Our 1/8 and 1/10 scale drivers keep cooking or stripping their steering servos, and I want to sell them one under our own name: a standard-size brushless digital servo. Ratings on 8.4 V are 4.24 N m (600 oz-in) at stall and 0.08 s for 60 degrees, and it has to run on anything from 4.8 V up. In a steering stroke it should pull 12 kg at the end of a 20 mm horn, and it should hold 0.55 N m for as long as the driver likes. Travel is 90 degrees each way, with less than 1 degree of slop at the horn. These cars get hosed down, so IP67.

It must drop into existing cars. That means the usual 41 x 20.5 mm opening, lead end first, with M3 or M4 screws on the 48.5 x 10 mm pattern. Horns are the 25-tooth, 5.9 mm kind with an M3 screw, on a spline standing 4 mm clear of the case. The receiver gives an ordinary servo pulse through a three-pin JR socket and can be 250 mm away. Keep the whole thing under 48 mm tall, spline included, and under 95 g without the lead.

We'd build about 1,500 a year. I'd like parts and labour to come in at 90 euros or less. We're a small machining shop that also cuts its own gears. Our finest hob is module 0.3, and I won't pay more than 2,000 euros of tooling for any one part. Gears will wear in racing, so a driver should be able to change them without unsoldering anything.

---

**1. What the brief asks of the train and motor**

- Steering stroke: 12 kg x 9.81 x 0.020 m = 2.35 N m.
- Stall: 4.24 N m, or 4.24 / 0.020 = 212 N at the horn.
- Speed: 60 degrees in 0.08 s is 125 rpm.
- The opening limits the body to 41 x 20.5 mm. I take 40.5 x 20.

The motor stands upright. At 17 mm across, in a 17.1 mm bore, it leaves 1.45 mm of wall on each side. The bought motor is 15 mm long, runs at 29,000 rpm on 8.4 V and gives 2.7 mN m per ampere. A reduction near 220 turns that speed into 132 rpm.

**2. Four meshes, because three do not fit the width**

Three equal meshes would need about 6:1 each. With a 10-tooth pinion at module 0.3, our finest hob, the wheel has 60 teeth and an 18 mm pitch diameter. The gear room is 17.2 mm wide, between walls of 1.4 mm. So there are four meshes:

| Mesh | Teeth | Module | Wheel face |
|---|---|---|---|
| Motor to first gear | 10:51 | 0.3 | 1.2 mm |
| First to second | 13:48 | 0.3 | 1.6 mm |
| Second to third | 13:48 | 0.3 | 3 mm |
| Third to output | 13:41 | 0.4 | 5 mm |

The ratio is 219. Pinions are shifted outward, for thicker roots, and wheels inward by the same amount, which keeps the centre distances.

The last mesh carries 4.24 / 0.0082 = 517 N at stall. I estimate 850 MPa at the tooth roots and 2,200 MPa on the flanks. At the same wheel size, module 0.3 would raise the root stress by about a third.

**3. Two gear axes, one of them over the motor**

The first and third gears share a centre pin at x = 0.8 mm. The second needs its own pin, 9.15 mm away, which is also the motor's distance. Standing that pin beside the motor pinion needs at least 1 + 1.92 = 2.92 mm between axes. The second wheel, 14.7 mm across, can move only 1.25 mm sideways in the room. The pin therefore stands directly above the motor, in a turret on a small bridge that spans the motor pinion.

The pins are bought hardened needle rollers, 2.5 x 17.8 and 2 x 11.8 mm, which cost less than pins we grind. Hardness is needed: with the mesh forces taken as points, the centre pin sees about 300 N x 7.5 mm / 1.53 mm³ = 1,470 MPa in bending at stall. Both pins are held at both ends, 2.8 mm deep.

**4. Gears in two pieces**

A hob cannot cut a pinion right up against a larger wheel. The first, second and third wheels are therefore each pressed onto a ground stub of their pinion. All gears are stainless 420 at 54 HRC, for strength and for the wet.

**5. Output shaft, bearings and stops**

Wheel, shaft, spline and stop lug are one piece. At the spline root, 5.2 mm across with the M3 thread inside, stall torsion is about 173 MPa.

A 686 bearing sits under the boss and a 685 in the deck, both open. A shielded 686 is 5 mm wide and would take the shaft seal's height. At stall the upper one carries 288 N from the horn and 271 N from the mesh, at worst 559 N against a static rating of 440 N. In a steering stroke that falls to 0.7 of the rating.

The lug meets two shoulders of the middle case at 95 degrees each way, while the controller uses 90. At stall the contact is about 680 N on 1.15 x 2.9 mm, or 205 MPa on aluminium.

**6. A three-piece aluminium case**

A moulded case needs dies beyond the tooling limit. It would also creep under the centre pin's upper seat, at about 70 MPa, and hold the motor's heat in. Steel would weigh nearly three times as much and break the mass limit. So top, middle and cover are milled from 6061-T6 and anodised black.

- The top case carries the tabs, with slotted 4.5 mm holes.
- The middle case holds the motor in thermal paste.
- Four M2 x 30 screws from below clamp all three, with 6.5 mm of thread engaged in the top case.

**7. Keeping water out**

- Each case joint has a 0.7 mm cord on a 0.55 mm step, squeezed endwise about 21 per cent, so no edge wipes over it.
- The shaft ring, 1 mm cord in a 0.8 mm gap, is squeezed 20 per cent.
- Each case screw has an O-ring under its head.
- A nitrile grommet seals the lead and lies flush, so the servo enters its opening lead first.

**8. Sensing, board and lead**

A potentiometer under the output shaft reads the horn's own axis. A magnetic encoder would not wear, but the cost aim favours the potentiometer. An acetal coupling with crush ribs turns it without slack.

One 1 mm board lies under the motor, soldered to the motor's eight pins. Its transistors press 0.14 mm into a silicone pad on the cover, which carries their heat away. Three sensor wires have slack and a plug. A 300 mm lead of three 22 AWG cores ends in the JR plug.

**9. Making**

- Case pieces and bridge: milled. Bearing and pin seats that must agree are cut in one set-up, and seats and threads are masked from anodising.
- Gears: turned, hobbed, hardened, then ground on stubs, bores and journals. The motor pinion is broached for the shaft's flat and left unground.
- Spline: too fine for our hobs, so its 25 grooves of 90 degrees are cut one by one on a dividing head.
- Coupling: moulded in a small two-plate insert.
- Grommet: compression moulded.
- Pad: cut on a steel-rule die.
- Bought: motor, potentiometer, bearings, rollers, rings, screws, connectors, lead.

**10. Assembly and service**

1. Press wheels onto pinions and bond the motor pinion to its shaft.
2. Seat the lower bearing and centre pin in the middle case.
3. Insert the motor from below and fix it with its own screw.
4. Lay in the first gear, then screw the bridge with its pin to the motor.
5. Add the output shaft, second gear and third gear, and grease them.
6. Lay the upper case ring on its step and lower the top case with its bearing and shaft ring.
7. Fit coupling and potentiometer from below, then grommet and lead.
8. Solder the lead, plug in the sensor, place the board and solder the motor pins.
9. Fit pad, ring and cover, put an O-ring at each screw hole, and tighten the four screws crosswise.

For new gears, the four screws come out and the top case lifts off; the first gear also needs the bridge unscrewed. The board stays soldered. A new motor, or a new pinion on it, does need unsoldering.

**11. Check against the brief**

- **Stall torque 4.24 N m:** to be tested. 9.4 A x 2.7 mN m x 219 x 0.77 = 4.28 N m, and the 77 per cent efficiency is an estimate.
- **0.08 s for 60 degrees:** to be tested. At 132 rpm it takes 0.076 s, and bringing the 4 g rotor up to speed adds about 0.004 s, which leaves nothing for friction. The full sum has to be done before release; if it tops 0.08 s, the servo needs a faster motor.
- **12 kg at 20 mm:** to be tested for heat. It draws about 5.2 A, more than the 3 A rating of the plug contacts, so the controller has to time it. That firmware isn't part of the design yet.
- **0.55 N m held:** to be tested for heat. 1.2 A gives 0.55 N m with 1.2 W in the winding.
- **Travel:** met, 90 degrees used of 95.
- **Slop below 1 degree:** to be tested, estimated at 0.75.
- **IP67:** to be tested.
- **4.8 to 8.4 V:** to be tested. The ratings apply at 8.4 V only.
- **Opening, screw pattern, horn, plug and reach:** met. The body is 40.5 x 20 mm for an opening of 41 x 20.5, and the 4.5 mm holes on 48.5 x 10 mm take M3 or M4. The spline has 25 teeth on 5.9 mm, an M3 thread and 4 mm clear of the case. The lead, with its three-pin JR plug, is 300 mm for a reach of 250.
- **Height below 48 mm:** met, 43.3 mm.
- **Mass below 95 g:** to be weighed. The budget is 80 g and a sum over the pieces gives about 86 g.
- **Gear change without unsoldering:** missed for the motor pinion, which is bonded to the soldered motor; met for the other gears. The bond must give way to a sliding fit on the shaft's flat, with the bridge above keeping the pinion on; a running test must show whether flat and bridge stand the wear. Its end play has to be worked out too: without the bond the pinion could drop 0.2 mm, until its lead-in rests on the shoulder where the shaft's flat ends, and would then meet only 1 mm of the first wheel's 1.2 mm.
- **No stripped gears:** not shown. The stresses in section 2 are for a steady stall; fatigue and shocks from the road wheels have to be worked out for the last mesh.
- **Tooling limit:** not costed. Milling the case avoids dies, and the moulded pieces are small. The moulds for coupling and grommet still need quotes against the 2,000 euros.
- **90 euros:** not costed. Bought rollers, the potentiometer and gears cut with hobs serve it, but parts and labour must be added up for 1,500 a year.

Weak spots that remain:

- Stall is for moments only. It can load either bearing to about 1.3 times its static rating, puts 74 W into the winding and sends 9.4 A through plug contacts rated about 3 A. The bearing load comes at once, so I must work out whether the slop stays below 1 degree despite its dents, or fit bearings with higher static ratings. For the heat, the controller's firmware must end a stall itself by cutting the current back to the 1.2 A of the hold; heat tests on plug and winding, with repeated stalls, have to set how soon, and I won't release the servo for sale until they have.
- The motor pinion can't be changed without unsoldering. The model that follows doesn't have the sliding one yet, and I won't release the servo for sale until that is done either.
- The gears are a wear part.
- The potentiometer wears too.
- Hard impacts on the aluminium stop shoulders need a test.

design.py (build123d, millimetres) builds the pieces and their assembly, and ends with product, the parts list, where each made piece names the folder of its shop programs. Its other words: bodies: what moves as one, the first standing still; joins: how the copies of a body hold; joints: a tree, each at 0 in the pose drawn; stops: copies that meet at the end of a range; couples: gears, screws, belts and cables; cables: drawn only; order: each copy with the way it comes from, and how far; show: about six seconds of the product at work; in_place: wound, tied or threaded where it sits; yearly: how many are made in a year; spec: the ratings, loads, sizes and flows of such a product; drives: what moves each axis; tools: tool points with their payload. Part 1 of 2:

FILE: design.py
"""Standard-size brushless steering servo in a billet case: 4.24 N m at stall, 0.08 s for 60 degrees, 4.8 to 8.4 V, IP67."""

from collections import namedtuple
from math import acos, cos, pi, radians, sin, tan

from build123d import *


# Names that begin with Z_ are heights above the underside of the case.

# ---- Case, outside
LENGTH, WIDTH, CORNER = 40.5, 20, 2
Z_TOP = 38
Z_UPPER_SEAM, Z_LOWER_SEAM = 23.5, 1.6  # the lower one is level with the cover's stepped corners
TOP_CHAMFER = 1.4
BOTTOM_CHAMFER = 0.4
BOSS_D, BOSS_CHAMFER = 11, 0.6
Z_BOSS = Z_TOP + 1.3
NOTCH, NOTCH_ROUND = 5, 1  # the cover's stepped corners, which take the screw heads
LEAD_IN, SMALL_LEAD_IN = 0.3, 0.15  # the small one where the wall is thin; the piece that goes in is then chamfered too

# ---- Mounting tabs: standard servo pattern, 48.5 x 10
TAB_SPAN, TAB_WIDTH, TAB_THICK = 54.5, 18.4, 2.2
Z_TAB_TOP = 29
Z_TAB = Z_TAB_TOP - TAB_THICK
MOUNT_PITCH, MOUNT_D, THROAT = (48.5, 10), 4.5, 3
TAB_CORNER, TAB_BLEND, TAB_ROOT, THROAT_ROUND = 2, 3.5, 0.2, 0.6

# ---- Both case joints: a spigot in a skirt. An O-ring lies on the spigot's step, clear of the skirt, until the screws close the joint on the spigot's end.
SKIRT, SPIGOT_HIGH, SPIGOT_CORNER, SPIGOT_PLAY, SEAM_GAP = 0.5, 1.6, 1.5, 0.03, 0.05
CASE_CORD, RING_INSET, RING_STEP = 0.7, 1.4, 0.55  # squeezed 10 to 29% over the cord's tolerance
Z_MIDDLE_FACE, Z_MIDDLE_TOP = Z_LOWER_SEAM + SPIGOT_HIGH, Z_UPPER_SEAM + SPIGOT_HIGH
Z_UPPER_SHOULDER, Z_LOWER_SHOULDER = Z_UPPER_SEAM - SEAM_GAP, Z_LOWER_SEAM - SEAM_GAP

# ---- Case screws: M2 x 30 from below, each on an O-ring
SCREW_INSET, SCREW_D, SCREW_LENGTH, SCREW_CLEAR = 2.9, 2, 30, 2.2
SCREW_X, SCREW_Y = LENGTH / 2 - SCREW_INSET, WIDTH / 2 - SCREW_INSET
SCREWS = [(x, y) for x in (-SCREW_X, SCREW_X) for y in (-SCREW_Y, SCREW_Y)]
SCREW_DRILL, Z_SCREW_TAP, Z_SCREW_DRILL = 1.6, 32.4, 33.2
SCREW_CORD, SCREW_SEAL_D, SCREW_SEAL_DEEP = 0.6, 3.5, 0.45  # squeezed 25%, and 13% at the thinnest cord
SMALL_D, SMALL_CLEAR, SMALL_CLOSE, SMALL_DRILL = 1.6, 1.8, 1.7, 1.25  # M1.6
SENSOR_SCREW, MOTOR_SCREW, BRIDGE_SCREW = 3, 4, 5  # their lengths
DRILL_ANGLE = 140

# ---- Gear train: four spur meshes, 219 to 1; pinions are shifted out and wheels in by the same amount
# The last mesh takes 517 N at stall: 850 MPa at the roots and 2200 MPa on the flanks. At the rated torque these are 110 and 800 MPa.
Teeth = namedtuple("Teeth", "module count shift")
MOTOR_SHIFT, SHIFT, PRESSURE_ANGLE, BACKLASH = 0.4, 0.5, 20, 0.02
MOTOR_PINION, WHEEL_1 = Teeth(0.3, 10, MOTOR_SHIFT), Teeth(0.3, 51, -MOTOR_SHIFT)
PINION_1, WHEEL_2 = Teeth(0.3, 13, SHIFT), Teeth(0.3, 48, -SHIFT)
PINION_2, WHEEL_3 = Teeth(0.3, 13, SHIFT), Teeth(0.3, 48, -SHIFT)
PINION_3, OUTPUT_WHEEL = Teeth(0.4, 13, SHIFT), Teeth(0.4, 41, -SHIFT)
OUTPUT_X = -10
CENTRE_X = OUTPUT_X + PINION_3.module * (PINION_3.count + OUTPUT_WHEEL.count) / 2
MOTOR_X = CENTRE_X + MOTOR_PINION.module * (MOTOR_PINION.count + WHEEL_1.count) / 2  # the end pin stands over the motor
FACE_1, FACE_2, FACE_3, OUTPUT_FACE = 1.2, 1.6, 3, 5
END_PLAY, GAP, CLEAR = 0.2, 0.35, 0.2  # of the gears on their pins; above a wheel that can rise by it; elsewhere
NOSE_D, NOSE, THRUST_D = 3.4, 0.15, 5  # turned thrust faces of the pinions and of wheel 1, which run greased on anodised metal
SHAFT_PLAY = 0.1  # end play of the output shaft
Z_DECK = 21.8  # floor of the gear room
Z_WHEEL_1 = Z_DECK + NOSE
Z_WHEEL_1_TOP = Z_WHEEL_1 + FACE_1
Z_WHEEL_2 = Z_WHEEL_1_TOP + GAP
Z_WHEEL_2_TOP = Z_WHEEL_2 + FACE_2
Z_OUTPUT_WHEEL = Z_WHEEL_2_TOP + 2 * NOSE
Z_OUTPUT_WHEEL_TOP = Z_OUTPUT_WHEEL + OUTPUT_FACE
Z_WHEEL_3 = Z_OUTPUT_WHEEL_TOP + SHAFT_PLAY + NOSE
Z_WHEEL_3_TOP = Z_WHEEL_3 + FACE_3
Z_CEILING = Z_WHEEL_3_TOP + NOSE + END_PLAY

# ---- Gear pins: ISO 3096 needle rollers, which are never over length. Each is pressed down onto a ledge and shut in by its seat in the top case.
Pin = namedtuple("Pin", "d length")
CENTRE_PIN, END_PIN = Pin(2.5, 17.8), Pin(2, 11.8)
GEAR_PINS = {CENTRE_X: CENTRE_PIN, MOTOR_X: END_PIN}
PIN_DEEP, PIN_END = 2.8, 0.2  # in each seat, and the rounding of a roller's end; 70 MPa on the centre pin's upper seat at stall
PIN_PRESS, PIN_SLIP, PIN_PLAY, REAM_STOCK = 0.01, 0.01, 0.03, 0.2  # tight below, free in the top case, running in a pinion before its wheel is pressed on
Z_CENTRE_PIN, Z_END_PIN = (Z_CEILING + PIN_DEEP - pin.length for pin in (CENTRE_PIN, END_PIN))
Z_PIN_SEAT, PILOT_PAST = Z_CEILING + PIN_DEEP + CLEAR, 0.5  # the drill goes a little past the reamer

# ---- Compound gears: each wheel is pressed on the ground stub of its pinion, up to the teeth, clean and dry. The stubs are h6 and the bores H6.
TURRET_D, Z_TURRET = 5.5, Z_END_PIN + PIN_DEEP  # the bridge's turret, which reaches up into wheel 2
HUB_D, RECESS_D, Z_HUB = 7.5, 6, Z_WHEEL_3 - GAP  # of wheel 2
Stub = namedtuple("Stub", "d press length")
STUB_SHORT = 0.1  # keeps a stub's end off the thrust face of its wheel
STUB_1 = Stub(3.4, 0.025, Z_WHEEL_1_TOP - Z_DECK - STUB_SHORT)
STUB_2 = Stub(3.4, 0.025, Z_HUB - Z_TURRET - STUB_SHORT)
STUB_3 = Stub(4.5, 0.03, FACE_3 + NOSE)  # its end is the upper thrust face
TEETH_1, TEETH_2, TEETH_3 = Z_WHEEL_2_TOP - Z_WHEEL_1_TOP, Z_WHEEL_3_TOP - Z_HUB, Z_WHEEL_3 - Z_OUTPUT_WHEEL  # toothed lengths of the pinions

# ---- End stops: a lug under the output wheel, in one piece with it, meets two shoulders of the middle case
TRAVEL = 95  # from neutral to each stop; the controller uses 90 of it
LUG_WIDTH, LUG_REACH, LUG_CORNER, LUG_ROOT, Z_LUG = 3, 7.25, 0.4, 0.2, Z_DECK + 0.4
SHOULDER_CORNER = 1.3

# ---- Output shaft: 25T servo spline with 90 degree grooves, M3 for the horn screw
SPLINE_TEETH, SPLINE_D, SPLINE_ROOT_D = 25, 5.9, 5.2
SPLINE_TIP_D, SPLINE_TIP_HIGH = 5.1, 0.6
Z_SPLINE, Z_SPLINE_TOP = Z_BOSS - CLEAR, Z_BOSS + 4
HORN_THREAD, HORN_DRILL, HORN_SINK = 3, 2.5, 3.6
HORN_TAP_DEEP, HORN_DRILL_DEEP = 7, 8.5
HORN_LENGTH = 20  # the user's horn
Bearing = namedtuple("Bearing", "bore d width")
UPPER_BEARING, LOWER_BEARING = Bearing(6, 13, 3.5), Bearing(5, 11, 3)  # 686 and 685, open, with static ratings of 440 and 280 N
BEARING_PRESS = 0.01  # N7 seats in aluminium
UPPER_SEAT_D, LOWER_SEAT_D = UPPER_BEARING.d - BEARING_PRESS, LOWER_BEARING.d - BEARING_PRESS
Z_UPPER_BEARING, Z_LOWER_BEARING = Z_CEILING, Z_DECK - LOWER_BEARING.width
COLLAR_D, NECK_D, ROOT_FILLET = 6.4, 5.5, 0.3  # shoulders for the inner rings
Z_COLLAR = Z_UPPER_BEARING - SHAFT_PLAY
Z_SHAFT = Z_LOWER_BEARING - 0.1
SLOT_WIDTH, SLOT_DEEP = 1.6, 1.5  # drives the sensor coupling
SHAFT_CORD, SEAL_D, SHAFT_HOLE_D = 1, 7.6, 6.2  # squeezed 20%
Z_UPPER_SEAT = Z_UPPER_BEARING + UPPER_BEARING.width
RELIEF_D, Z_RELIEF, Z_SEAL_TOP = 9, Z_UPPER_SEAT + 0.1, Z_UPPER_SEAT + 1.3

# ---- Rooms in the top case
GEAR_ROOM, ROOM_CORNER = 17.2, 2.1
ROOF_POCKET, ROOF_POCKET_AT, Z_ROOF = (18, 5), (6, 5.4), 36.8

# ---- Motor and pin bridge
MOTOR_D, MOTOR_LENGTH, MOTOR_BORE = 17, 15, 17.1  # thermal paste fills the gap
Z_MOTOR_FACE = Z_CENTRE_PIN - CLEAR
PILOT_D, PILOT_HIGH, PILOT_PLAY = 5, 0.6, 0.02
MOTOR_SHAFT_D, MOTOR_FLAT, MOTOR_PINION_PLAY = 1.5, 0.1, 0.02  # the pinion is bonded on the shaft's flat
Z_MOTOR_PINION = Z_MOTOR_FACE + PILOT_HIGH + GAP
MOTOR_PINION_FACE = Z_WHEEL_1_TOP - Z_MOTOR_PINION
MOTOR_SCREW_R, MOTOR_TAP_DEEP = 4.5, 2.6
KEY_HOLE, BRIDGE_HOLES = (MOTOR_SCREW_R, 0), [(0, side * MOTOR_SCREW_R) for side in (-1, 1)]  # from the motor's axis: three holes fit one way only
MOTOR_HOLES = [KEY_HOLE, *BRIDGE_HOLES]
MOTOR_PIN_LENGTH, MOTOR_CAP = 2, 0.6  # its end cap covers the shaft
PHASE_PINS, PHASE_PIN_D = [(-3, y) for y in (-4.6, 0, 4.6)], 1  # from the motor's axis
HALL_PINS, HALL_PIN_D = [(6.2, y) for y in (-3, -1.5, 0, 1.5, 3)], 0.5
DECK_ROOM, BRIDGE_SEAT, BRIDGE_PLAY = 16.1, 13.5, 0.03
Z_BRIDGE, Z_BRIDGE_TOP = Z_DECK - 1, Z_WHEEL_1_TOP
PINION_ROOM_D, HEAD_ROOM_D = 4.2, 3.4

# ---- Sensor
Z_SENSOR = 15  # the deck's underside
SENSOR_D, SENSOR_HIGH, SENSOR_HOLE_D, SENSOR_PILOT_HIGH = 9.4, 4.5, 8, 0.4
SENSOR_SCREW_Y, SENSOR_EAR, SENSOR_EAR_D = 6.5, 0.8, 3.2
Z_SENSOR_TAP, Z_SENSOR_DRILL = 17.8, 18.4
SENSOR_SHAFT_D, BLADE, BLADE_HIGH = 3, 1.2, 1.2
LUGS, LUG_LENGTH = [(-2.8, y) for y in (-1.8, 0, 1.8)], 1.5  # from the sensor's axis
SENSOR_PILOT_PLAY = 0.04
COUPLING_D, COUPLING_HIGH, TONGUE_LENGTH, TONGUE_HIGH, COUPLING_PLAY = 5.4, 2, 4.4, 1.5, 0.25
RIB_D, RIB_CRUSH, TONGUE_RIBS, SOCKET_RIBS = 0.7, 0.1, 3, 1.8  # crush ribs take out all slack; the last two are pitches
Z_COUPLING = Z_SHAFT - COUPLING_PLAY - COUPLING_HIGH
SOCKET_AT, SOCKET_SIZE, SOCKET_PITCH = (-0.6, -3), (2.9, 5, 4.25), 1  # JST SH, three ways, for the sensor's wires
SOCKET_MOUTH, SOCKET_OFFSET, SOCKET_GRIP, MATED_HIGH = (1.9, 4, 3), 0.2, 0.02, 6.3  # the mouth lies off centre, as a key

# ---- Rooms for the electronics. The board lies on the middle case, on a peg at one end and on the motor's pins at the other.
WALL, POST_D, ROOM_END_X, HIGH_ROOM_X, PIN_RIB = 1.8, 4.2, 2.6, (-4.5, 1.4), 5
BOARD_SIZE, BOARD_SHOULDER, BOARD_THICK, BOARD_CORNER = (36, 15.6), (30, 9.4), 1, 1.2
PEG_AT, PEG_D, PEG_HOLE = (-13.2, 6.1), 1.5, 1.6
Z_BOARD = Z_MIDDLE_FACE - BOARD_THICK
Z_LEDGE, Z_COVER_FLOOR = Z_BOARD - 0.1, 0.8
BOARD_PLAY, LEDGE, PAD_THICK = 0.2, 0.6, 0.5  # the transistors, 1.04 high, press 0.14 into the pad
LEAD_PADS, LEAD_HOLE = [(-13.4, y) for y in (-2.2, 0, 2.2)], 1.2  # signal, plus, ground
SIGNAL_HOLE, PHASE_HOLE = 0.7, 1.2

# ---- Lead, grommet and plug. The grommet lies flush, so the case goes into a 41 x 20.5 opening, lead first.
CORE_D, CORE_WEB, SENSOR_WIRE_D = 1.4, 0.5, 0.6  # 22 AWG ribbon
Z_LEAD, LEAD_SLOT, SLOT_SINK = 5.5, (5.4, 2.6), 0.6
GROMMET_RIM, GROMMET_FLANGE = 0.55, 0.8  # its inner flange
GROMMET_SQUEEZE = 0.15  # 20% of its wall: it seals on the lead and takes a pull on it
PLUG_PITCH, PLUG_SIZE, SLEEVE_LENGTH, SLEEVE_WALL, PLUG_BEVEL = 2.54, (14, 2.7, 7.9), 9, 0.3, 0.4  # JR servo plug
PLUG_AT = (-42.8, -10.9)
HANK_AT, HANK_TURN, TIE_D, TIE_END = (-53.5, -12), -21, 1.2, 7

UP = (Align.CENTER, Align.CENTER, Align.MIN)


def level(z, base=0):
    """The level plane at height z, in a piece whose origin lies at height base."""
    return Plane.XY.offset(z - base)


def polar(r, angle):
    return r * cos(angle), r * sin(angle)


def tip_d(teeth):
    return teeth.module * (teeth.count + 2 + 2 * teeth.shift)


def root_d(teeth):
    return teeth.module * (teeth.count - 2.5 + 2 * teeth.shift)


def half_tooth(teeth, r):
    """Half the angle that an involute tooth covers at radius r."""
    pressure, pitch_r = radians(PRESSURE_ANGLE), teeth.module * teeth.count / 2
    thick = teeth.module * (pi / 2 + 2 * teeth.shift * tan(pressure)) - BACKLASH
    roll = acos(min(pitch_r * cos(pressure) / r, 1))
    return thick / (2 * pitch_r) + (tan(pressure) - pressure) - (tan(roll) - roll)


def gear_outline(teeth):
    """Involute teeth, the first along +x."""
    root, tip = root_d(teeth) / 2, tip_d(teeth) / 2
    foot = max(root, teeth.module * teeth.count / 2 * cos(radians(PRESSURE_ANGLE)))
    radii = [foot + (tip - foot) * (k / 4) ** 1.5 for k in range(5)]
    step, wide, narrow = 2 * pi / teeth.count, half_tooth(teeth, foot), half_tooth(teeth, tip)
    with BuildLine() as tooth:
        for side in (-1, 1):
            Spline([polar(r, side * half_tooth(teeth, r)) for r in radii])
            if foot > root:
                Line(polar(root, side * wide), polar(foot, side * wide))
        ThreePointArc(polar(tip, -narrow), (tip, 0), polar(tip, narrow))
        ThreePointArc(polar(root, wide), polar(root, step / 2), polar(root, step - wide))
    with BuildSketch() as outline:
        add(Face(Wire([edge.rotate(Axis.Z, 360 * k / teeth.count) for k in range(teeth.count) for edge in tooth.edges()])))
    return outline.sketch


def hole(d, start, end, lead_in=0, point=False, at=((0, 0),)):
    """Cuts upright holes from height start to height end, with a chamfer at the start and perhaps a drill's point."""
    way, r = (1 if end > start else -1), d / 2
    mouth = [(r + lead_in, start), (r, start + way * lead_in)] if lead_in else [(r, start)]
    tip = end + way * r / tan(radians(DRILL_ANGLE / 2)) if point else end
    with BuildSketch(Plane.XZ) as section:
        Polygon((0, start), *mouth, (r, end), (0, tip), align=None)
    cutter = Solid.revolve(section.sketch.face(), 360, Axis.Z)
    with Locations(*at):
        add(cutter, mode=Mode.SUBTRACT)


def case_plan(inset=0):
    with BuildSketch() as plan:
        RectangleRounded(LENGTH - 2 * inset, WIDTH - 2 * inset, max(CORNER - inset, SPIGOT_CORNER))
    return plan.sketch


def tab_plan(slotted=True):
    """The case with both tabs."""
    with BuildSketch() as plan:
        RectangleRounded(TAB_SPAN, TAB_WIDTH, TAB_CORNER)
        add(case_plan())
        roots = [v for v in plan.vertices() if abs(abs(v.Y) - TAB_WIDTH / 2) < 0.01 and abs(v.X) < LENGTH / 2]
        fillet(roots, TAB_BLEND)
        if slotted:
            with GridLocations(*MOUNT_PITCH, 2, 2):
                Circle(MOUNT_D / 2, mode=Mode.SUBTRACT)
            with GridLocations(TAB_SPAN, MOUNT_PITCH[1], 2, 2):
                Rectangle(TAB_SPAN - MOUNT_PITCH[0], THROAT, mode=Mode.SUBTRACT)
            fillet([v for v in plan.vertices() if abs(abs(abs(v.Y) - MOUNT_PITCH[1] / 2) - THROAT / 2) < 0.01], THROAT_ROUND)
    return plan.sketch


def round_room(x0, x1, d):
    """A room with round ends, from one axis to another."""
    with BuildSketch() as plan:
        with Locations(((x0 + x1) / 2, 0)):
            SlotCenterToCenter(x1 - x0, d)
    return plan.sketch


def roof_pocket_plan():
    with BuildSketch() as plan:
        with Locations(*[(ROOF_POCKET_AT[0], side * ROOF_POCKET_AT[1]) for side in (-1, 1)]):
            SlotOverall(*ROOF_POCKET)
    return plan.sketch


def make_top_case():
    base, output = Z_UPPER_SEAM, [(OUTPUT_X, 0)]
    with BuildPart() as top:
        extrude(case_plan(), Z_TOP - base)
        chamfer(top.edges().group_by(Axis.Z)[-1], TOP_CHAMFER)
        # The tabs, blended into the end walls
        with Locations((0, 0, Z_TAB - base)):
            Box(TAB_SPAN + WIDTH, 2 * WIDTH, TAB_THICK, align=UP)
        fillet(top.faces().filter_by(Axis.Z).sort_by(Axis.Z)[-2].inner_wires()[0].edges(), TAB_ROOT)
        extrude(tab_plan(), Z_TOP - base, mode=Mode.INTERSECT)
        with Locations((OUTPUT_X, 0, Z_TOP - base)):
            Cylinder(BOSS_D / 2, Z_BOSS - Z_TOP, align=UP)
        chamfer(top.edges().group_by(Axis.Z)[-1], BOSS_CHAMFER)
        # Rebate for the spigot, and the room of the gears
        extrude(case_plan(SKIRT), Z_MIDDLE_TOP - base, mode=Mode.SUBTRACT)
        chamfer(top.faces().sort_by(Axis.Z)[0].inner_wires()[0].edges(), LEAD_IN)
        extrude(round_room(OUTPUT_X, MOTOR_X, GEAR_ROOM), Z_CEILING - base, mode=Mode.SUBTRACT)
        extrude(level(Z_CEILING, base) * roof_pocket_plan(), Z_ROOF - Z_CEILING, mode=Mode.SUBTRACT)
        # Bearing seat, relief over the inner ring, seal room and shaft hole
        hole(UPPER_SEAT_D, Z_CEILING - base, Z_UPPER_SEAT - base, LEAD_IN, at=output)
        hole(RELIEF_D, Z_UPPER_SEAT - base, Z_RELIEF - base, at=output)
        hole(SEAL_D, Z_RELIEF - base, Z_SEAL_TOP - base, SMALL_LEAD_IN, at=output)
        hole(SHAFT_HOLE_D, Z_SEAL_TOP - base, Z_BOSS - base, at=output)
        # Pin seats and the threads of the case screws
        for x, pin in GEAR_PINS.items():
            hole(pin.d - REAM_STOCK, Z_CEILING - base, Z_PIN_SEAT + PILOT_PAST - base, at=[(x, 0)])
            hole(pin.d + PIN_SLIP, Z_CEILING - base, Z_PIN_SEAT - base, LEAD_IN, at=[(x, 0)])
        hole(SCREW_DRILL, Z_MIDDLE_TOP - base, Z_SCREW_DRILL - base, point=True, at=SCREWS)
        hole(SCREW_D, Z_MIDDLE_TOP - base, Z_SCREW_TAP - base, SMALL_LEAD_IN, at=SCREWS)
    return top.part


def deck_plan():
    """Room for wheel 1, the lower bearing and the swing of the lug. The two shoulders that stay standing are the end stops."""
    with BuildSketch() as swing:
        Circle(DECK_ROOM / 2)
        with BuildSketch(mode=Mode.SUBTRACT):
            Rectangle(DECK_ROOM, DECK_ROOM, align=(Align.MIN, Align.CENTER))
            for side in (-1, 1):
                with Locations(Rot(Z=side * (180 - TRAVEL)) * Pos(0, side * (DECK_ROOM - LUG_WIDTH) / 2)):
                    Rectangle(2 * DECK_ROOM, DECK_ROOM, mode=Mode.SUBTRACT)
        fillet([v for v in swing.vertices() if v.X > 0 and abs(v.Y) > LUG_WIDTH], SHOULDER_CORNER)
    with BuildSketch() as plan:
        with Locations((OUTPUT_X, 0)):
            add(swing.sketch)
            Circle(LOWER_SEAT_D / 2 + LEAD_IN)
        with Locations((CENTRE_X, 0)):
            Circle(DECK_ROOM / 2)
    return plan.sketch


def electronics_plan():
    """The room beside the motor, between the two screw posts; one post is longer and carries the peg."""
    with BuildSketch() as plan:
        with Locations((WALL - LENGTH / 2, 0)):
            Rectangle(ROOM_END_X + LENGTH / 2 - WALL, WIDTH - 2 * WALL, align=(Align.MIN, Align.CENTER))
        with Locations((-SCREW_X, -SCREW_Y)):
            Circle(POST_D / 2, mode=Mode.SUBTRACT)
        post = (PEG_AT[0] + PEG_D / 2 + LEAD_IN, SCREW_Y - POST_D / 2)
        with Locations(post):
            Rectangle(WIDTH, WIDTH, align=(Align.MAX, Align.MIN), mode=Mode.SUBTRACT)
        fillet(plan.vertices().sort_by_distance(post)[1:], ROOM_CORNER)
    return plan.sketch


def high_room_plan():
    """Two pockets that rise to the deck, with a rib between them under the centre pin."""
    wide = (WIDTH - PIN_RIB) / 2 - WALL - CLEAR
    with BuildSketch() as plan:
        with Locations(*[(HIGH_ROOM_X[0], side * (PIN_RIB + wide) / 2) for side in (-1, 1)]):
            RectangleRounded(HIGH_ROOM_X[1] - HIGH_ROOM_X[0], wide, ROOM_CORNER + 0.4, align=(Align.MIN, Align.CENTER))
    return plan.sketch


def end_wall_plane(x, base=0):
    """Across the lead at x: its own x is the case's y, its normal +x."""
    return Plane(origin=(x, 0, Z_LEAD - base), x_dir=(0, 1, 0), z_dir=(1, 0, 0))


def on_motor(places):
    return [(MOTOR_X + x, y) for x, y in places]


def make_middle_case():
    base, output, centre, motor = Z_LOWER_SEAM, [(OUTPUT_X, 0)], [(CENTRE_X, 0)], [(MOTOR_X, 0)]
    sensor_screws = [(OUTPUT_X, side * SENSOR_SCREW_Y) for side in (-1, 1)]
    with BuildPart() as middle:
        # The spigot with its step above, the skirt round the cover below
        extrude(case_plan(), Z_UPPER_SHOULDER - base)
        extrude(case_plan(SKIRT + SPIGOT_PLAY), Z_MIDDLE_TOP - RING_STEP - base)
        extrude(case_plan(RING_INSET), Z_MIDDLE_TOP - base)
        extrude(case_plan(SKIRT), Z_MIDDLE_FACE - base, mode=Mode.SUBTRACT)
        chamfer(middle.faces().sort_by(Axis.Z)[0].inner_wires()[0].edges(), LEAD_IN)
        # From above: gear room, seat of the bridge, lower bearing, centre pin
        extrude(level(Z_DECK, base) * deck_plan(), Z_MIDDLE_TOP - Z_DECK, mode=Mode.SUBTRACT)
        hole(DECK_ROOM, Z_MIDDLE_TOP - base, Z_BRIDGE_TOP - base, at=motor)
        hole(BRIDGE_SEAT, Z_BRIDGE_TOP - base, Z_BRIDGE - base, LEAD_IN, at=motor)
        hole(LOWER_SEAT_D, Z_DECK - base, Z_LOWER_BEARING - base, LEAD_IN, at=output)
        hole(SENSOR_HOLE_D, Z_SENSOR - base, Z_LOWER_BEARING - base, LEAD_IN, at=output)
        hole(CENTRE_PIN.d - REAM_STOCK, Z_DECK - base, Z_SENSOR - base, at=centre)
        hole(CENTRE_PIN.d - PIN_PRESS, Z_DECK - base, Z_CENTRE_PIN - base, LEAD_IN, at=centre)
        # From below: the motor's cradle, the room of the electronics and the board's peg
        hole(MOTOR_BORE, Z_MIDDLE_FACE - base, Z_MOTOR_FACE - base, SMALL_LEAD_IN, at=motor)
        hole(PILOT_D, Z_MOTOR_FACE - base, Z_BRIDGE - base, LEAD_IN, at=motor)
        hole(SMALL_CLOSE, Z_MOTOR_FACE - base, Z_BRIDGE - base, at=on_motor(MOTOR_HOLES))
        extrude(electronics_plan(), Z_SENSOR - base, mode=Mode.SUBTRACT)
        extrude(high_room_plan(), Z_MOTOR_FACE - base, mode=Mode.SUBTRACT)
        hole(SMALL_DRILL, Z_SENSOR - base, Z_SENSOR_DRILL - base, point=True, at=sensor_screws)
        hole(SMALL_D, Z_SENSOR - base, Z_SENSOR_TAP - base, at=sensor_screws)
        hole(SCREW_CLEAR, 0, Z_MIDDLE_TOP - base, at=SCREWS)
        with Locations((*PEG_AT, Z_BOARD - base)):
            Cylinder(PEG_D / 2, BOARD_THICK, align=UP)
        chamfer(middle.faces().sort_by_distance((*PEG_AT, Z_BOARD - base))[0].edges(), LEAD_IN)
        # From the end: the grommet's slot, countersunk
        with BuildSketch(end_wall_plane(-LENGTH / 2, base)):
            SlotOverall(*LEAD_SLOT)
        extrude(amount=WALL, mode=Mode.SUBTRACT)
        chamfer(middle.faces().sort_by(Axis.X)[0].inner_wires()[0].edges(), SLOT_SINK)
    return middle.part


def board_plan(grow=0):
    """A cross that clears the four screw corners."""
    with BuildSketch() as plan:
        Rectangle(BOARD_SIZE[0] + 2 * grow, BOARD_SHOULDER[1] + 2 * grow)
        Rectangle(BOARD_SHOULDER[0] + 2 * grow, BOARD_SIZE[1] + 2 * grow)
        fillet(plan.vertices(), BOARD_CORNER + (BOARD_PLAY if grow else 0))
    return plan.sketch


def notch_plan():
    with BuildSketch() as plan:
        with GridLocations(LENGTH, WIDTH, 2, 2):
            RectangleRounded(2 * NOTCH, 2 * NOTCH, NOTCH - SCREW_INSET)
    return plan.sketch


def foot_plan():
    """The cover's underside, flush with the case between the stepped corners."""
    with BuildSketch() as plan:
        Rectangle(LENGTH, WIDTH)
        add(notch_plan(), mode=Mode.SUBTRACT)
        fillet([v for v in plan.vertices() if abs(v.X) > LENGTH / 2 - 0.01 or abs(v.Y) > WIDTH / 2 - 0.01], NOTCH_ROUND)
    return plan.sketch


def make_bottom_cover():
    spigot = case_plan(SKIRT + SPIGOT_PLAY)
    with BuildPart() as cover:
        extrude(foot_plan(), Z_LOWER_SEAM)
        chamfer(cover.edges().group_by(Axis.Z)[0], BOTTOM_CHAMFER)
        # The shoulder and the spigot with its step
        extrude(level(Z_LOWER_SHOULDER) * (case_plan(-SKIRT) - spigot), SEAM_GAP, mode=Mode.SUBTRACT)
        extrude(level(Z_LOWER_SEAM) * spigot, SPIGOT_HIGH - RING_STEP)
        extrude(level(Z_LOWER_SEAM) * case_plan(RING_INSET), SPIGOT_HIGH)
        # Room of the board and of its underside; the sealed screw holes
        extrude(level(Z_LEDGE) * board_plan(BOARD_PLAY), Z_MIDDLE_FACE, mode=Mode.SUBTRACT)
        extrude(level(Z_COVER_FLOOR) * board_plan(-LEDGE), Z_MIDDLE_FACE, mode=Mode.SUBTRACT)
        hole(SCREW_CLEAR, Z_LOWER_SEAM, Z_MIDDLE_FACE, at=SCREWS)
        hole(SCREW_SEAL_D, Z_LOWER_SEAM, Z_LOWER_SEAM + SCREW_SEAL_DEEP, at=SCREWS)
    return cover.part


def bridge_plan():
    """A disc with a bite that clears wheel 1."""
    with BuildSketch() as plan:
        Circle((BRIDGE_SEAT - BRIDGE_PLAY) / 2)
        with Locations((CENTRE_X - MOTOR_X, 0)):
            Circle(DECK_ROOM / 2, mode=Mode.SUBTRACT)
        fillet(plan.vertices().group_by(Axis.X)[0], THROAT_ROUND)
    return plan.sketch


def bridge_relief_plan():
    """Room under the turret for wheel 1 and the motor pinion."""
    with BuildSketch() as plan:
        Circle(PINION_ROOM_D / 2)
        with Locations((CENTRE_X - MOTOR_X, 0)):
            Circle(DECK_ROOM / 2)
    return plan.sketch


def make_pin_bridge():
    """The head of the motor's own screw stands in its third hole and clocks it."""
    base = Z_BRIDGE
    with BuildPart() as bridge:
        extrude(bridge_plan(), Z_BRIDGE_TOP - base)
        Cylinder(TURRET_D / 2, Z_TURRET - base, align=UP)
        extrude(bridge_relief_plan(), Z_WHEEL_2 - base, mode=Mode.SUBTRACT)
        hole(END_PIN.d - REAM_STOCK, Z_TURRET - base, 0)
        hole(END_PIN.d - PIN_PRESS, Z_TURRET - base, Z_END_PIN - base, LEAD_IN)
        hole(SMALL_CLEAR, 0, Z_BRIDGE_TOP - base, at=BRIDGE_HOLES)
        hole(HEAD_ROOM_D, Z_BRIDGE_TOP - base, Z_DECK - base, at=BRIDGE_HOLES)
        hole(HEAD_ROOM_D, Z_BRIDGE_TOP - base, 0, at=[KEY_HOLE])
    return bridge.part


def lug_plan():
    """The shaft's neck with the stop lug, which points to -x at neutral."""
    with BuildSketch() as plan:
        Rectangle(LUG_REACH, LUG_WIDTH, align=(Align.MAX, Align.CENTER))
        Circle(LUG_REACH, mode=Mode.INTERSECT)
        fillet([v for v in plan.vertices() if v.X < -NECK_D and abs(v.Y) > LUG_CORNER], LUG_CORNER)
        Circle(NECK_D / 2)
        fillet([v for v in plan.vertices() if v.X > -NECK_D and abs(v.Y) > LUG_CORNER], ROOM_CORNER)
    return plan.sketch


def make_output_gear():
    """Shaft, wheel, stop lug and spline in one."""
    base = Z_SHAFT
    steps = [(0, base), (LOWER_BEARING.bore - 2 * LEAD_IN, base), (LOWER_BEARING.bore, base + LEAD_IN), (LOWER_BEARING.bore, Z_DECK), (NECK_D, Z_DECK),
             (NECK_D, Z_OUTPUT_WHEEL_TOP), (COLLAR_D, Z_OUTPUT_WHEEL_TOP), (COLLAR_D, Z_COLLAR), (UPPER_BEARING.bore, Z_COLLAR),
             (UPPER_BEARING.bore, Z_BOSS - 2 * CLEAR), (SPLINE_D, Z_SPLINE), (SPLINE_D, Z_SPLINE_TOP - SPLINE_TIP_HIGH), (SPLINE_TIP_D, Z_SPLINE_TOP), (0, Z_SPLINE_TOP)]
    groove = (SPLINE_D - SPLINE_ROOT_D) / 2 + CLEAR
    with BuildPart() as gear:
        with BuildSketch(Plane.XZ):
            Polygon(*[(d / 2, z - base) for d, z in steps], align=None)
        revolve(axis=Axis.Z)
        extrude(level(Z_OUTPUT_WHEEL, base) * gear_outline(OUTPUT_WHEEL), OUTPUT_FACE)
        fillet(gear.edges().sort_by_distance((0, 0, Z_OUTPUT_WHEEL_TOP - base)).filter_by(GeomType.CIRCLE)[0], ROOT_FILLET)
        extrude(level(Z_LUG, base) * lug_plan(), Z_OUTPUT_WHEEL - Z_LUG)
        fillet(gear.faces().filter_by(Axis.Z).sort_by_distance((0, 0, Z_OUTPUT_WHEEL - base))[0].inner_wires()[0].edges(), LUG_ROOT)
        with BuildSketch(level(Z_SPLINE, base)):
            with PolarLocations(SPLINE_ROOT_D / 2, SPLINE_TEETH):
                Polygon((0, 0), (groove, -groove), (groove, groove), align=None)
        extrude(amount=Z_SPLINE_TOP - Z_SPLINE, mode=Mode.SUBTRACT)
        hole(HORN_DRILL, Z_SPLINE_TOP - base, Z_SPLINE_TOP - HORN_DRILL_DEEP - base, point=True)
        hole(HORN_THREAD, Z_SPLINE_TOP - base, Z_SPLINE_TOP - HORN_TAP_DEEP - base, (HORN_SINK - HORN_THREAD) / 2)
        Box(SLOT_WIDTH, LOWER_BEARING.bore, SLOT_DEEP, align=UP, mode=Mode.SUBTRACT)
    return gear.part


def make_wheel_1():
    """With a thrust face under it."""
    with BuildPart() as gear:
        Cylinder(THRUST_D / 2, NOSE, align=UP)
        extrude(level(NOSE) * gear_outline(WHEEL_1), FACE_1)
        hole(STUB_1.d, NOSE + FACE_1, 0, SMALL_LEAD_IN)
    return gear.part


def make_wheel_2():
    """A bell over the bridge's turret, on whose top it rests."""
    with BuildPart() as gear:
        extrude(gear_outline(WHEEL_2), FACE_2)
        Cylinder(HUB_D / 2, Z_HUB - Z_WHEEL_2, align=UP)
        hole(RECESS_D, 0, Z_TURRET - Z_WHEEL_2)
        hole(STUB_2.d, Z_HUB - Z_WHEEL_2, 0, SMALL_LEAD_IN)
    return gear.part


def make_wheel_3():
    with BuildPart() as gear:
        extrude(gear_outline(WHEEL_3), FACE_3)
        hole(STUB_3.d, FACE_3, 0, SMALL_LEAD_IN)
    return gear.part


def pinion(teeth, face, stub, pin):
    """A pinion that runs on its pin: the stub for its wheel, the teeth, and a nose that takes the end thrust."""
    length = stub.length + face + NOSE
    with BuildPart() as gear:
        Cylinder((stub.d + stub.press) / 2, stub.length, align=UP)
        chamfer(gear.edges().group_by(Axis.Z)[0], SMALL_LEAD_IN)
        extrude(level(stub.length) * gear_outline(teeth), face)
        with Locations((0, 0, length - NOSE)):
            Cylinder(NOSE_D / 2, NOSE, align=UP)
        hole(pin.d + PIN_PLAY, 0, length, SMALL_LEAD_IN)
        hole(pin.d + PIN_PLAY, length, 0, SMALL_LEAD_IN)
    return gear.part


def make_pinion_1():
    return pinion(PINION_1, TEETH_1, STUB_1, CENTRE_PIN)


def make_pinion_2():
    return pinion(PINION_2, TEETH_2, STUB_2, END_PIN)


def make_pinion_3():
    return pinion(PINION_3, TEETH_3, STUB_3, CENTRE_PIN)


def motor_shaft_plan(play=0):
    """The end of the motor's shaft, with its flat."""
    d = MOTOR_SHAFT_D + play
    with BuildSketch() as plan:
        Circle(d / 2)
        with Locations((d / 2 - MOTOR_FLAT, 0)):
            Rectangle(d, d, align=(Align.MIN, Align.CENTER), mode=Mode.SUBTRACT)
    return plan.sketch


def make_motor_pinion():
    with BuildPart() as gear:
        extrude(gear_outline(MOTOR_PINION), MOTOR_PINION_FACE)
        hole(MOTOR_SHAFT_D - 2 * MOTOR_FLAT, 0, MOTOR_PINION_FACE, LEAD_IN)
        extrude(motor_shaft_plan(MOTOR_PINION_PLAY), MOTOR_PINION_FACE, mode=Mode.SUBTRACT)
    return gear.part


def crush_rib(high):
    """Upright, with a lead-in at its top."""
    with BuildPart() as rib:
        Cylinder(RIB_D / 2, high, align=UP)
        chamfer(rib.edges().group_by(Axis.Z)[-1], RIB_D / 3)
    return rib.part


def make_sensor_coupling():
    """A tongue above for the shaft's slot, and a socket across it below for the sensor's blade."""
    tongue_rib, socket_rib = crush_rib(TONGUE_HIGH - LEAD_IN), crush_rib(BLADE_HIGH - SMALL_LEAD_IN)
    with BuildPart() as coupling:
        Cylinder(COUPLING_D / 2, COUPLING_HIGH, align=UP)
        with BuildSketch(level(COUPLING_HIGH)):
            RectangleRounded(SLOT_WIDTH - CLEAR, TONGUE_LENGTH, LEAD_IN + 0.1)
        extrude(amount=TONGUE_HIGH)
        chamfer(coupling.edges().group_by(Axis.Z)[-1], LEAD_IN)
        Box(SENSOR_SHAFT_D + 2 * CLEAR, BLADE + CLEAR, BLADE_HIGH, align=UP, mode=Mode.SUBTRACT)
        chamfer(coupling.faces().sort_by(Axis.Z)[0].inner_wires()[0].edges(), SMALL_LEAD_IN)
        with Locations(level(COUPLING_HIGH)), GridLocations(SLOT_WIDTH + RIB_CRUSH - RIB_D, TONGUE_RIBS, 2, 2):
            add(tongue_rib)
        with Locations(-level(BLADE_HIGH)), GridLocations(SOCKET_RIBS, BLADE - RIB_CRUSH + RIB_D, 2, 2):
            add(socket_rib)
    return coupling.part


def core_passage():
    """The three cores of the lead, side by side."""
    with BuildSketch() as plan:
        with GridLocations(CORE_D, 0, 3, 1):
            Circle(CORE_D / 2)
        Rectangle(2 * CORE_D, CORE_WEB)
    return plan.sketch


def make_lead_grommet(passage=True):
    """Along z, from the outside of the end wall inward: a countersunk head, the waist, and the inner flange."""
    with BuildPart() as grommet:
        for rim, start, length, taper in ((SLOT_SINK, 0, SLOT_SINK - GROMMET_SQUEEZE, 45), (GROMMET_SQUEEZE, 0, WALL, 0), (GROMMET_RIM, WALL, GROMMET_FLANGE, 0)):
            with BuildSketch(level(start)):
                SlotOverall(LEAD_SLOT[0] + 2 * rim, LEAD_SLOT[1] + 2 * rim)
            extrude(amount=length, taper=taper)
        chamfer(grommet.edges().group_by(Axis.Z)[-1], GROMMET_RIM)
        if passage:
            extrude(core_passage(), WALL + GROMMET_FLANGE, mode=Mode.SUBTRACT)
    return grommet.part


def make_board():
    with BuildPart() as board:
        extrude(board_plan(), BOARD_THICK)
        hole(PEG_HOLE, 0, BOARD_THICK, at=[PEG_AT])
        hole(LEAD_HOLE, 0, BOARD_THICK, at=LEAD_PADS)
        hole(PHASE_HOLE, 0, BOARD_THICK, at=on_motor(PHASE_PINS))
        hole(SIGNAL_HOLE, 0, BOARD_THICK, at=on_motor(HALL_PINS))
    return board.part


def pad_plan():
    return board_plan(-LEDGE - BOARD_PLAY)


def make_insulating_pad():
    with BuildPart() as pad:
        extrude(pad_plan(), PAD_THICK)
    return pad.part


# ---- Bought parts


def ring(bore, d, high, edge=0):
    with BuildPart() as part:
        Cylinder(d / 2, high, align=UP)
        if bore:
            hole(bore, 0, high)
        if edge:
            chamfer(part.edges().filter_by(GeomType.CIRCLE), edge)
    return part.part


def make_roller(pin):
    with BuildPart() as roller:
        Cylinder(pin.d / 2, pin.length, align=UP)
        fillet(roller.edges().filter_by(GeomType.CIRCLE), PIN_END)
    return roller.part


def inner_ring(size):
    return ring(size.bore, size.bore + 1.4, size.width, 0.15)


def outer_ring(size):
    with BuildPart() as part:
        add(ring(size.bore + 1.46, size.d, size.width, 0.15))
        hole(size.d - 1.8, 0, 0.6)
        hole(size.d - 1.8, size.width, size.width - 0.6)
    return part.part


def o_ring(bore, cord):
    with BuildPart() as part:
        Torus((bore + cord) / 2, cord / 2)
    return part.part


def make_case_ring():
    """O-ring 33.5 x 0.7, as it lies round the step of a spigot."""
    path = case_plan(RING_INSET).wire().offset_2d(CASE_CORD / 2)
    with BuildPart() as part:
        with BuildSketch(Plane(origin=path @ 0, z_dir=path % 0)):
            Circle(CASE_CORD / 2)
        sweep(path=path)
    return part.part


def pan_screw(d, length):
    """ISO 7045: the head stands on z = 0."""
    head_r, head_high = d, 0.8 * d
    with BuildPart() as screw:
        with BuildSketch(Plane.XZ):
            with BuildLine():
                Polyline((0.6 * head_r, head_high), (0, head_high), (0, -length), (0.38 * d, -length), (d / 2, 0.12 * d - length), (d / 2, 0), (head_r, 0), (head_r, 0.45 * head_high))
                RadiusArc((head_r, 0.45 * head_high), (0.6 * head_r, head_high), -d)
            make_face()
        revolve(axis=Axis.Z)
        with BuildSketch(level(head_high)):
            Rectangle(d, d / 4)
            Rectangle(d / 4, d)
        extrude(amount=-0.6 * head_high, mode=Mode.SUBTRACT)
    return screw.part


def make_motor():
    """Can, winding and Hall sensors; the front face is z = 0."""
    with BuildPart() as motor:
        with Locations((0, 0, -MOTOR_LENGTH)):
            Cylinder(MOTOR_D / 2, MOTOR_LENGTH, align=UP)
        chamfer(motor.edges().filter_by(GeomType.CIRCLE), LEAD_IN)
        Cylinder((PILOT_D - PILOT_PLAY) / 2, PILOT_HIGH, align=UP)
        with BuildSketch(level(-MOTOR_LENGTH)):
            with Locations(*PHASE_PINS):
                Circle(PHASE_PIN_D / 2)
            with Locations(*HALL_PINS):
                Circle(HALL_PIN_D / 2)
        extrude(amount=-MOTOR_PIN_LENGTH)
        hole(MOTOR_SHAFT_D + 0.04, PILOT_HIGH, MOTOR_CAP - MOTOR_LENGTH)
        hole(MOTOR_D / 2 + 2 * CLEAR, -3, 3 - MOTOR_LENGTH)
        hole(SMALL_D, 0, -MOTOR_TAP_DEEP, at=MOTOR_HOLES)
    return motor.part


def make_motor_rotor():
    """Shaft and magnet."""
    rear, flat = MOTOR_CAP + CLEAR - MOTOR_LENGTH, Z_MOTOR_PINION - Z_MOTOR_FACE
    with BuildPart() as rotor:
        with Locations((0, 0, rear)):
            Cylinder(MOTOR_SHAFT_D / 2, flat - rear, align=UP)
        extrude(level(flat) * motor_shaft_plan(), MOTOR_PINION_FACE)
        with Locations((0, 0, -MOTOR_LENGTH / 2)):
            Cylinder(MOTOR_D / 4, MOTOR_LENGTH - 6.1)
    return rotor.part


def make_potentiometer():
    """Its flange bears on the deck at z = 0."""
    with BuildPart() as body:
        with BuildSketch():
            SlotCenterToCenter(2 * SENSOR_SCREW_Y, SENSOR_EAR_D, rotation=90)
        extrude(amount=-SENSOR_EAR)
        with Locations((0, 0, -SENSOR_HIGH)):
            Cylinder(SENSOR_D / 2, SENSOR_HIGH, align=UP)
        Cylinder((SENSOR_HOLE_D - SENSOR_PILOT_PLAY) / 2, SENSOR_PILOT_HIGH, align=UP)
        with Locations(*[(x, y, -SENSOR_HIGH - LUG_LENGTH) for x, y in LUGS]):
            Box(0.3, 0.9, LUG_LENGTH, align=UP)
        hole(SMALL_CLEAR, 0, -SENSOR_EAR, at=[(0, side * SENSOR_SCREW_Y) for side in (-1, 1)])
        hole(SENSOR_SHAFT_D + 0.04, SENSOR_PILOT_HIGH, 1 - SENSOR_HIGH)
        hole(SENSOR_D - 2, -2, 1 - SENSOR_HIGH)
    return body.part


def make_potentiometer_shaft():
    """Wiper disc, shaft and blade."""
    with BuildPart() as shaft:
        with Locations((0, 0, 1.05 - SENSOR_HIGH)):
            Cylinder(SENSOR_D / 2 - 1.2, SENSOR_HIGH - 3.1, align=UP)
            Cylinder(SENSOR_SHAFT_D / 2, SENSOR_HIGH - 1.05 + Z_COUPLING - Z_SENSOR, align=UP)
        with BuildSketch(level(Z_COUPLING, Z_SENSOR)):
            Circle(SENSOR_SHAFT_D / 2)
            Rectangle(SENSOR_SHAFT_D, BLADE, mode=Mode.INTERSECT)
        extrude(amount=BLADE_HIGH - SHAFT_PLAY)
    return shaft.part


def make_sensor_socket():
    thick, wide, deep = SOCKET_MOUTH
    with BuildPart() as socket:
        Box(*SOCKET_SIZE, align=UP)
        with Locations((SOCKET_OFFSET, 0, SOCKET_SIZE[2] - deep)):
            Box(thick, wide, deep, align=UP, mode=Mode.SUBTRACT)
        chamfer(socket.faces().sort_by(Axis.Z)[-1].inner_wires()[0].edges(), SMALL_LEAD_IN)
    return socket.part


def make_sensor_plug():
    """Placed as its socket is."""
    thick, wide, deep = SOCKET_MOUTH
    with BuildPart() as plug:
        with Locations((SOCKET_OFFSET, 0, SOCKET_SIZE[2] - deep)):
            Box(thick + SOCKET_GRIP, wide + SOCKET_GRIP, deep, align=UP)
        chamfer(plug.edges().group_by(Axis.Z)[0], LEAD_IN)
        with Locations((0, 0, SOCKET_SIZE[2])):
            Box(*SOCKET_SIZE[:2], MATED_HIGH - SOCKET_SIZE[2], align=UP)
        hole(SENSOR_WIRE_D + 0.1, MATED_HIGH, SOCKET_SIZE[2], at=[(SOCKET_OFFSET, k * SOCKET_PITCH) for k in (-1, 0, 1)])
    return plug.part


def plug_ways(x):
    """The plug lies along +x from its rear face, with its three ways one above the other."""
    return Plane(origin=(x, 0, 0), x_dir=(0, 1, 0), z_dir=(1, 0, 0))


def make_plug_housing():
    length, thick, wide = PLUG_SIZE
    with BuildPart() as housing:
        with BuildSketch(plug_ways(0)):
            Rectangle(thick - 2 * SLEEVE_WALL, wide - 2 * SLEEVE_WALL)
        extrude(amount=length - SLEEVE_WALL)
        with BuildSketch(plug_ways(0)):
            Rectangle(thick - 0.2, wide - 0.2)
        extrude(amount=length - SLEEVE_LENGTH - CLEAR)
        for size, deep in ((1.6, length - 1), (1, length)):
            with BuildSketch(plug_ways(0)):
                with GridLocations(0, PLUG_PITCH, 1, 3):
                    Rectangle(size, size)
            extrude(amount=deep, mode=Mode.SUBTRACT)
    return housing.part


def make_plug_sleeve():
    """Its two bevelled edges key the plug in the receiver."""
    length, thick, wide = PLUG_SIZE
    with BuildPart() as sleeve:
        with BuildSketch(plug_ways(length - SLEEVE_LENGTH)) as section:
            Rectangle(thick, wide)
            chamfer(section.vertices().group_by(Axis.X)[0], PLUG_BEVEL)
        extrude(amount=SLEEVE_LENGTH)
        with BuildSketch(plug_ways(length - SLEEVE_LENGTH)):
            Rectangle(thick - 2 * SLEEVE_WALL, wide - 2 * SLEEVE_WALL)
        extrude(amount=SLEEVE_LENGTH - SLEEVE_WALL, mode=Mode.SUBTRACT)
        with BuildSketch(plug_ways(length)):
            with GridLocations(0, PLUG_PITCH, 1, 3):
                Rectangle(1.4, 1.4)
        extrude(amount=-SLEEVE_WALL, mode=Mode.SUBTRACT)
    return sleeve.part


def make_plug_contact():
    """A crimped socket for a 0.64 mm square pin."""
    with BuildPart() as contact:
        with BuildSketch(plug_ways(2)):
            Rectangle(1.6, 1.6)
        extrude(amount=PLUG_SIZE[0] - 3)
        with BuildSketch(plug_ways(PLUG_SIZE[0] - 1)):
            Rectangle(0.7, 0.7)
        extrude(amount=-6, mode=Mode.SUBTRACT)
    return contact.part

def make_twist_tie():
    """Two turns round the six strands of the hank, and their ends twisted together and laid over."""
    with BuildPart() as tie:
        for x in (-0.45 * TIE_D, 0.45 * TIE_D):
            with BuildSketch(plug_ways(x), mode=Mode.PRIVATE) as loop:
                RectangleRounded(6 * STRAND + TIE_D + CLEAR, 3 * CORE_D + TIE_D + CLEAR, TIE_D + CLEAR)
            path = loop.sketch.wire()
            with BuildSketch(Plane(origin=path @ 0, z_dir=path % 0)):
                Circle(TIE_D / 2)
            sweep(path=path)
        with BuildSketch(Plane(origin=(0, STRAND, Z_HANK - TIE_D / 3), z_dir=(0, -4, 1))) as ends:
            SlotOverall(1.5 * TIE_D, TIE_D)
        section = ends.sketch.face()
        add(Solid.extrude_linear_with_rotation(section, section.center(), TIE_END * section.normal_at(), 540))
    return tie.part


# ---- The lead: 300 mm of three-core ribbon, folded into a hank that stands on edge
STRAND, BEND = CORE_D + 0.05, 4.5
Z_HANK = TIE_D + 1.5 * CORE_D + CLEAR / 2
NEAR_LOOP, FAR_LOOP = (19, -1.5), (-14, -6.5)  # centres of the loops, along and across the hank from the tie


def in_hank(along, across, heading):
    """A place and a heading in plan, from the hank's own axes."""
    turn = radians(HANK_TURN)
    x, y = HANK_AT[0] + along * cos(turn) - across * sin(turn), HANK_AT[1] + along * sin(turn) + across * cos(turn)
    return (x, y, Z_HANK), (*polar(1, turn + radians(heading)), 0)


def hank_loop(leaves, returns, centre, radius):
    """From the tie out round a loop and back to it; the strands are numbered 1 to 6 across the tie."""
    (along, across), side = centre, (1 if leaves > returns else -1)
    out, far = (0, along + radius) if along > 0 else (180, along - radius)
    return [in_hank(along, across + side * radius, out), in_hank(far, across, -90 * side), in_hank(along, across - side * radius, out + 180),
            in_hank(0, (returns - 3.5) * STRAND, out + 180)]


def lead_core(k):
    """Core k (-1 signal, 0 plus, 1 ground), from its pad on the board to its contact in the plug."""
    y, slant, back = k * CORE_D, (-0.65, 0, 0.76), (-1, 0, 0)
    way = [((*LEAD_PADS[k + 1], Z_MIDDLE_FACE), slant), ((WALL + GROMMET_FLANGE - LENGTH / 2, y, Z_LEAD), back), ((-LENGTH / 2 - 1, y, Z_LEAD), back),
           ((-30.5 - 0.4 * k, -1.2 + 0.9 * k, 4.4 + k), (-0.9, -0.35, -0.2))]
    hank = [((-40, -7.2, Z_HANK), (-0.85, -0.5, 0)), in_hank(0, 2.5 * STRAND, 180), *hank_loop(6, 1, FAR_LOOP, BEND + 2 * STRAND), *hank_loop(1, 4, NEAR_LOOP, BEND + STRAND),
            *hank_loop(4, 3, FAR_LOOP, BEND), *hank_loop(3, 2, NEAR_LOOP, BEND), *hank_loop(2, 5, FAR_LOOP, BEND + STRAND)]
    way += [((x, y, z + k * CORE_D), heading) for (x, y, z), heading in hank]
    way += [((PLUG_AT[0] + x, PLUG_AT[1], PLUG_SIZE[2] / 2 + k * PLUG_PITCH), (1, 0, 0)) for x in (0, 2)]
    return [["case", place, heading] for place, heading in way]


def sensor_wire(k):
    """Wire k, from its lug under the sensor and up over a loop into the plug. The loop lets the board come 20 mm out of the case."""
    start, end = Vector(OUTPUT_X + LUGS[k + 1][0], LUGS[k + 1][1]), Vector(SOCKET_AT[0] + SOCKET_OFFSET, SOCKET_AT[1] + k * SOCKET_PITCH)
    bend, up, along = 2.1, Vector(0, 0, 1), Vector(1, 0, 0)
    rise, lug, crest = end - 2 * bend * along, Z_SENSOR - SENSOR_HIGH - LUG_LENGTH, Z_SENSOR - 1.5 * bend
    run = (rise - start).normalized()
    way = [(start + lug * up, -up), (start + bend * run + (lug - bend) * up, run), (rise - bend * run + (lug - bend) * up, run), (rise + lug * up, up), (rise + crest * up, up),
           (end - bend * along + (crest + bend) * up, along), (end + crest * up, -up), (end + (Z_MIDDLE_FACE + MATED_HIGH - 1) * up, -up)]
    return [["case", tuple(place), tuple(heading)] for place, heading in way]


if __name__ == "__main__":
    case_ring, screw_ring, contact = make_case_ring(), o_ring(SCREW_D, SCREW_CORD), make_plug_contact()
    case_screw, bridge_screw, sensor_screw = pan_screw(SCREW_D, SCREW_LENGTH), pan_screw(SMALL_D, BRIDGE_SCREW), pan_screw(SMALL_D, SENSOR_SCREW)
    assembly = Compound(children=[
        Location((0, 0, Z_LOWER_SEAM)) * make_middle_case(),  # Middle case-1
        Location((0, 0, Z_UPPER_SEAM)) * make_top_case(),  # Top case-1
        Location((0, 0, 0)) * make_bottom_cover(),  # Bottom cover-1
        Location((MOTOR_X, 0, Z_BRIDGE)) * make_pin_bridge(),  # Pin bridge-1
        Location((OUTPUT_X, 0, Z_SHAFT)) * make_output_gear(),  # Output gear-1
        Location((CENTRE_X, 0, Z_WHEEL_3_TOP), (180, 0, 0)) * make_wheel_3(),  # Third wheel-1
        Location((CENTRE_X, 0, Z_WHEEL_3 + STUB_3.length), (180, 0, 0)) * make_pinion_3(),  # Third pinion-1
        Location((MOTOR_X, 0, Z_WHEEL_2)) * make_wheel_2(),  # Second wheel-1
        Location((MOTOR_X, 0, Z_HUB - STUB_2.length)) * make_pinion_2(),  # Second pinion-1
        Location((CENTRE_X, 0, Z_DECK), (0, 0, 180)) * make_wheel_1(),  # First wheel-1
        Location((CENTRE_X, 0, Z_WHEEL_1_TOP - STUB_1.length), (0, 0, 180)) * make_pinion_1(),  # First pinion-1
        Location((MOTOR_X, 0, Z_MOTOR_PINION)) * make_motor_pinion(),  # Motor pinion-1
        Location((MOTOR_X, 0, Z_MOTOR_FACE)) * make_motor(),  # Motor-1
        Location((MOTOR_X, 0, Z_MOTOR_FACE)) * make_motor_rotor(),  # Motor rotor-1
        Location((CENTRE_X, 0, Z_CENTRE_PIN)) * make_roller(CENTRE_PIN),  # Centre pin-1
        Location((MOTOR_X, 0, Z_END_PIN)) * make_roller(END_PIN),  # End pin-1
        Location((OUTPUT_X, 0, Z_UPPER_BEARING)) * outer_ring(UPPER_BEARING),  # Upper bearing outer ring-1
        Location((OUTPUT_X, 0, Z_UPPER_BEARING)) * inner_ring(UPPER_BEARING),  # Upper bearing inner ring-1
        Location((OUTPUT_X, 0, Z_LOWER_BEARING)) * outer_ring(LOWER_BEARING),  # Lower bearing outer ring-1
        Location((OUTPUT_X, 0, Z_LOWER_BEARING)) * inner_ring(LOWER_BEARING),  # Lower bearing inner ring-1
        Location((OUTPUT_X, 0, Z_COUPLING)) * make_sensor_coupling(),  # Sensor coupling-1
        Location((OUTPUT_X, 0, Z_SENSOR)) * make_potentiometer(),  # Potentiometer-1
        Location((OUTPUT_X, 0, Z_SENSOR)) * make_potentiometer_shaft(),  # Potentiometer shaft-1
        Location((0, 0, Z_BOARD)) * make_board(),  # Board-1
        Location((*SOCKET_AT, Z_MIDDLE_FACE)) * make_sensor_socket(),  # Sensor socket-1
        Location((*SOCKET_AT, Z_MIDDLE_FACE)) * make_sensor_plug(),  # Sensor plug-1
        Location((0, 0, Z_COVER_FLOOR)) * make_insulating_pad(),  # Insulating pad-1
        Location((OUTPUT_X, 0, (Z_RELIEF + Z_SEAL_TOP) / 2)) * o_ring(UPPER_BEARING.bore, SHAFT_CORD),  # Shaft O-ring-1
        *[Location((0, 0, z - RING_STEP / 2)) * case_ring for z in (Z_MIDDLE_TOP, Z_MIDDLE_FACE)],  # Case O-ring
        *[Location((x, y, Z_LOWER_SEAM + SCREW_SEAL_DEEP / 2)) * screw_ring for x, y in SCREWS],  # Screw O-ring
        *[Location((x, y, Z_LOWER_SEAM), (180, 0, 0)) * case_screw for x, y in SCREWS],  # Case screw
        Location((MOTOR_X + KEY_HOLE[0], KEY_HOLE[1], Z_BRIDGE)) * pan_screw(SMALL_D, MOTOR_SCREW),  # Motor screw-1
        *[Location((x, y, Z_DECK)) * bridge_screw for x, y in on_motor(BRIDGE_HOLES)],  # Bridge screw
        *[Location((OUTPUT_X, side * SENSOR_SCREW_Y, Z_SENSOR - SENSOR_EAR), (180, 0, 0)) * sensor_screw for side in (-1, 1)],  # Sensor screw
        end_wall_plane(-LENGTH / 2).location * make_lead_grommet(),  # Lead grommet-1
        Location((*PLUG_AT, PLUG_SIZE[2] / 2)) * make_plug_housing(),  # Plug housing-1
        Location((*PLUG_AT, PLUG_SIZE[2] / 2)) * make_plug_sleeve(),  # Plug sleeve-1
        *[Location((*PLUG_AT, PLUG_SIZE[2] / 2 + k * PLUG_PITCH)) * contact for k in (-1, 0, 1)],  # Plug contact
        Location((*HANK_AT, Z_HANK), (0, 0, HANK_TURN)) * make_twist_tie(),  # Twist tie-1
    ])

ALUMINIUM = {"material": "aluminium 6061-T6", "finish": "black anodised"}
STAINLESS = {"material": "stainless steel 420", "finish": "stainless steel"}
MOTOR = "brushless servo motor 17 x 15 with three Hall sensors, 8.4 V 20 W, 29000 rpm, 27 mN m and 10 A at stall"
SENSOR = "servo potentiometer 5k linear, 220 degrees, with flange"
PLUG = "JR servo plug, 3 ways at 2.54 mm, crimped on a 22 AWG lead"
UPPER, LOWER = "ball bearing 686, open, 6 x 13 x 3.5", "ball bearing 685, open, 5 x 11 x 3"
STALL_TORQUE = 4.24
ABOVE, BELOW, UPRIGHT = [0, 0, 1], [0, 0, -1], [0, 0, 1]


def roller(pin):
    return {"bought": f"needle roller {pin.d} x {pin.length}, ISO 3096", "material": "hardened steel, 60 HRC", "finish": "ground steel"}


def put(copies, way, travel):
    return {"put": copies, "from": way, "travel": travel}


def four(name):
    return [f"{name}-{k}" for k in (1, 2, 3, 4)]


product = {
    "name": "Brushless high-torque steering servo, standard size",
    "yearly": 1500,
    "pieces": {
        "Top case": {"folder": "top_case", **ALUMINIUM},
        "Middle case": {"folder": "middle_case", **ALUMINIUM},
        "Bottom cover": {"folder": "bottom_cover", **ALUMINIUM},
        "Pin bridge": {"folder": "pin_bridge", **ALUMINIUM},
        "Output gear": {"folder": "output_gear", **STAINLESS},
        "Third wheel": {"folder": "third_wheel", **STAINLESS},
        "Third pinion": {"folder": "third_pinion", **STAINLESS},
        "Second wheel": {"folder": "second_wheel", **STAINLESS},
        "Second pinion": {"folder": "second_pinion", **STAINLESS},
        "First wheel": {"folder": "first_wheel", **STAINLESS},
        "First pinion": {"folder": "first_pinion", **STAINLESS},
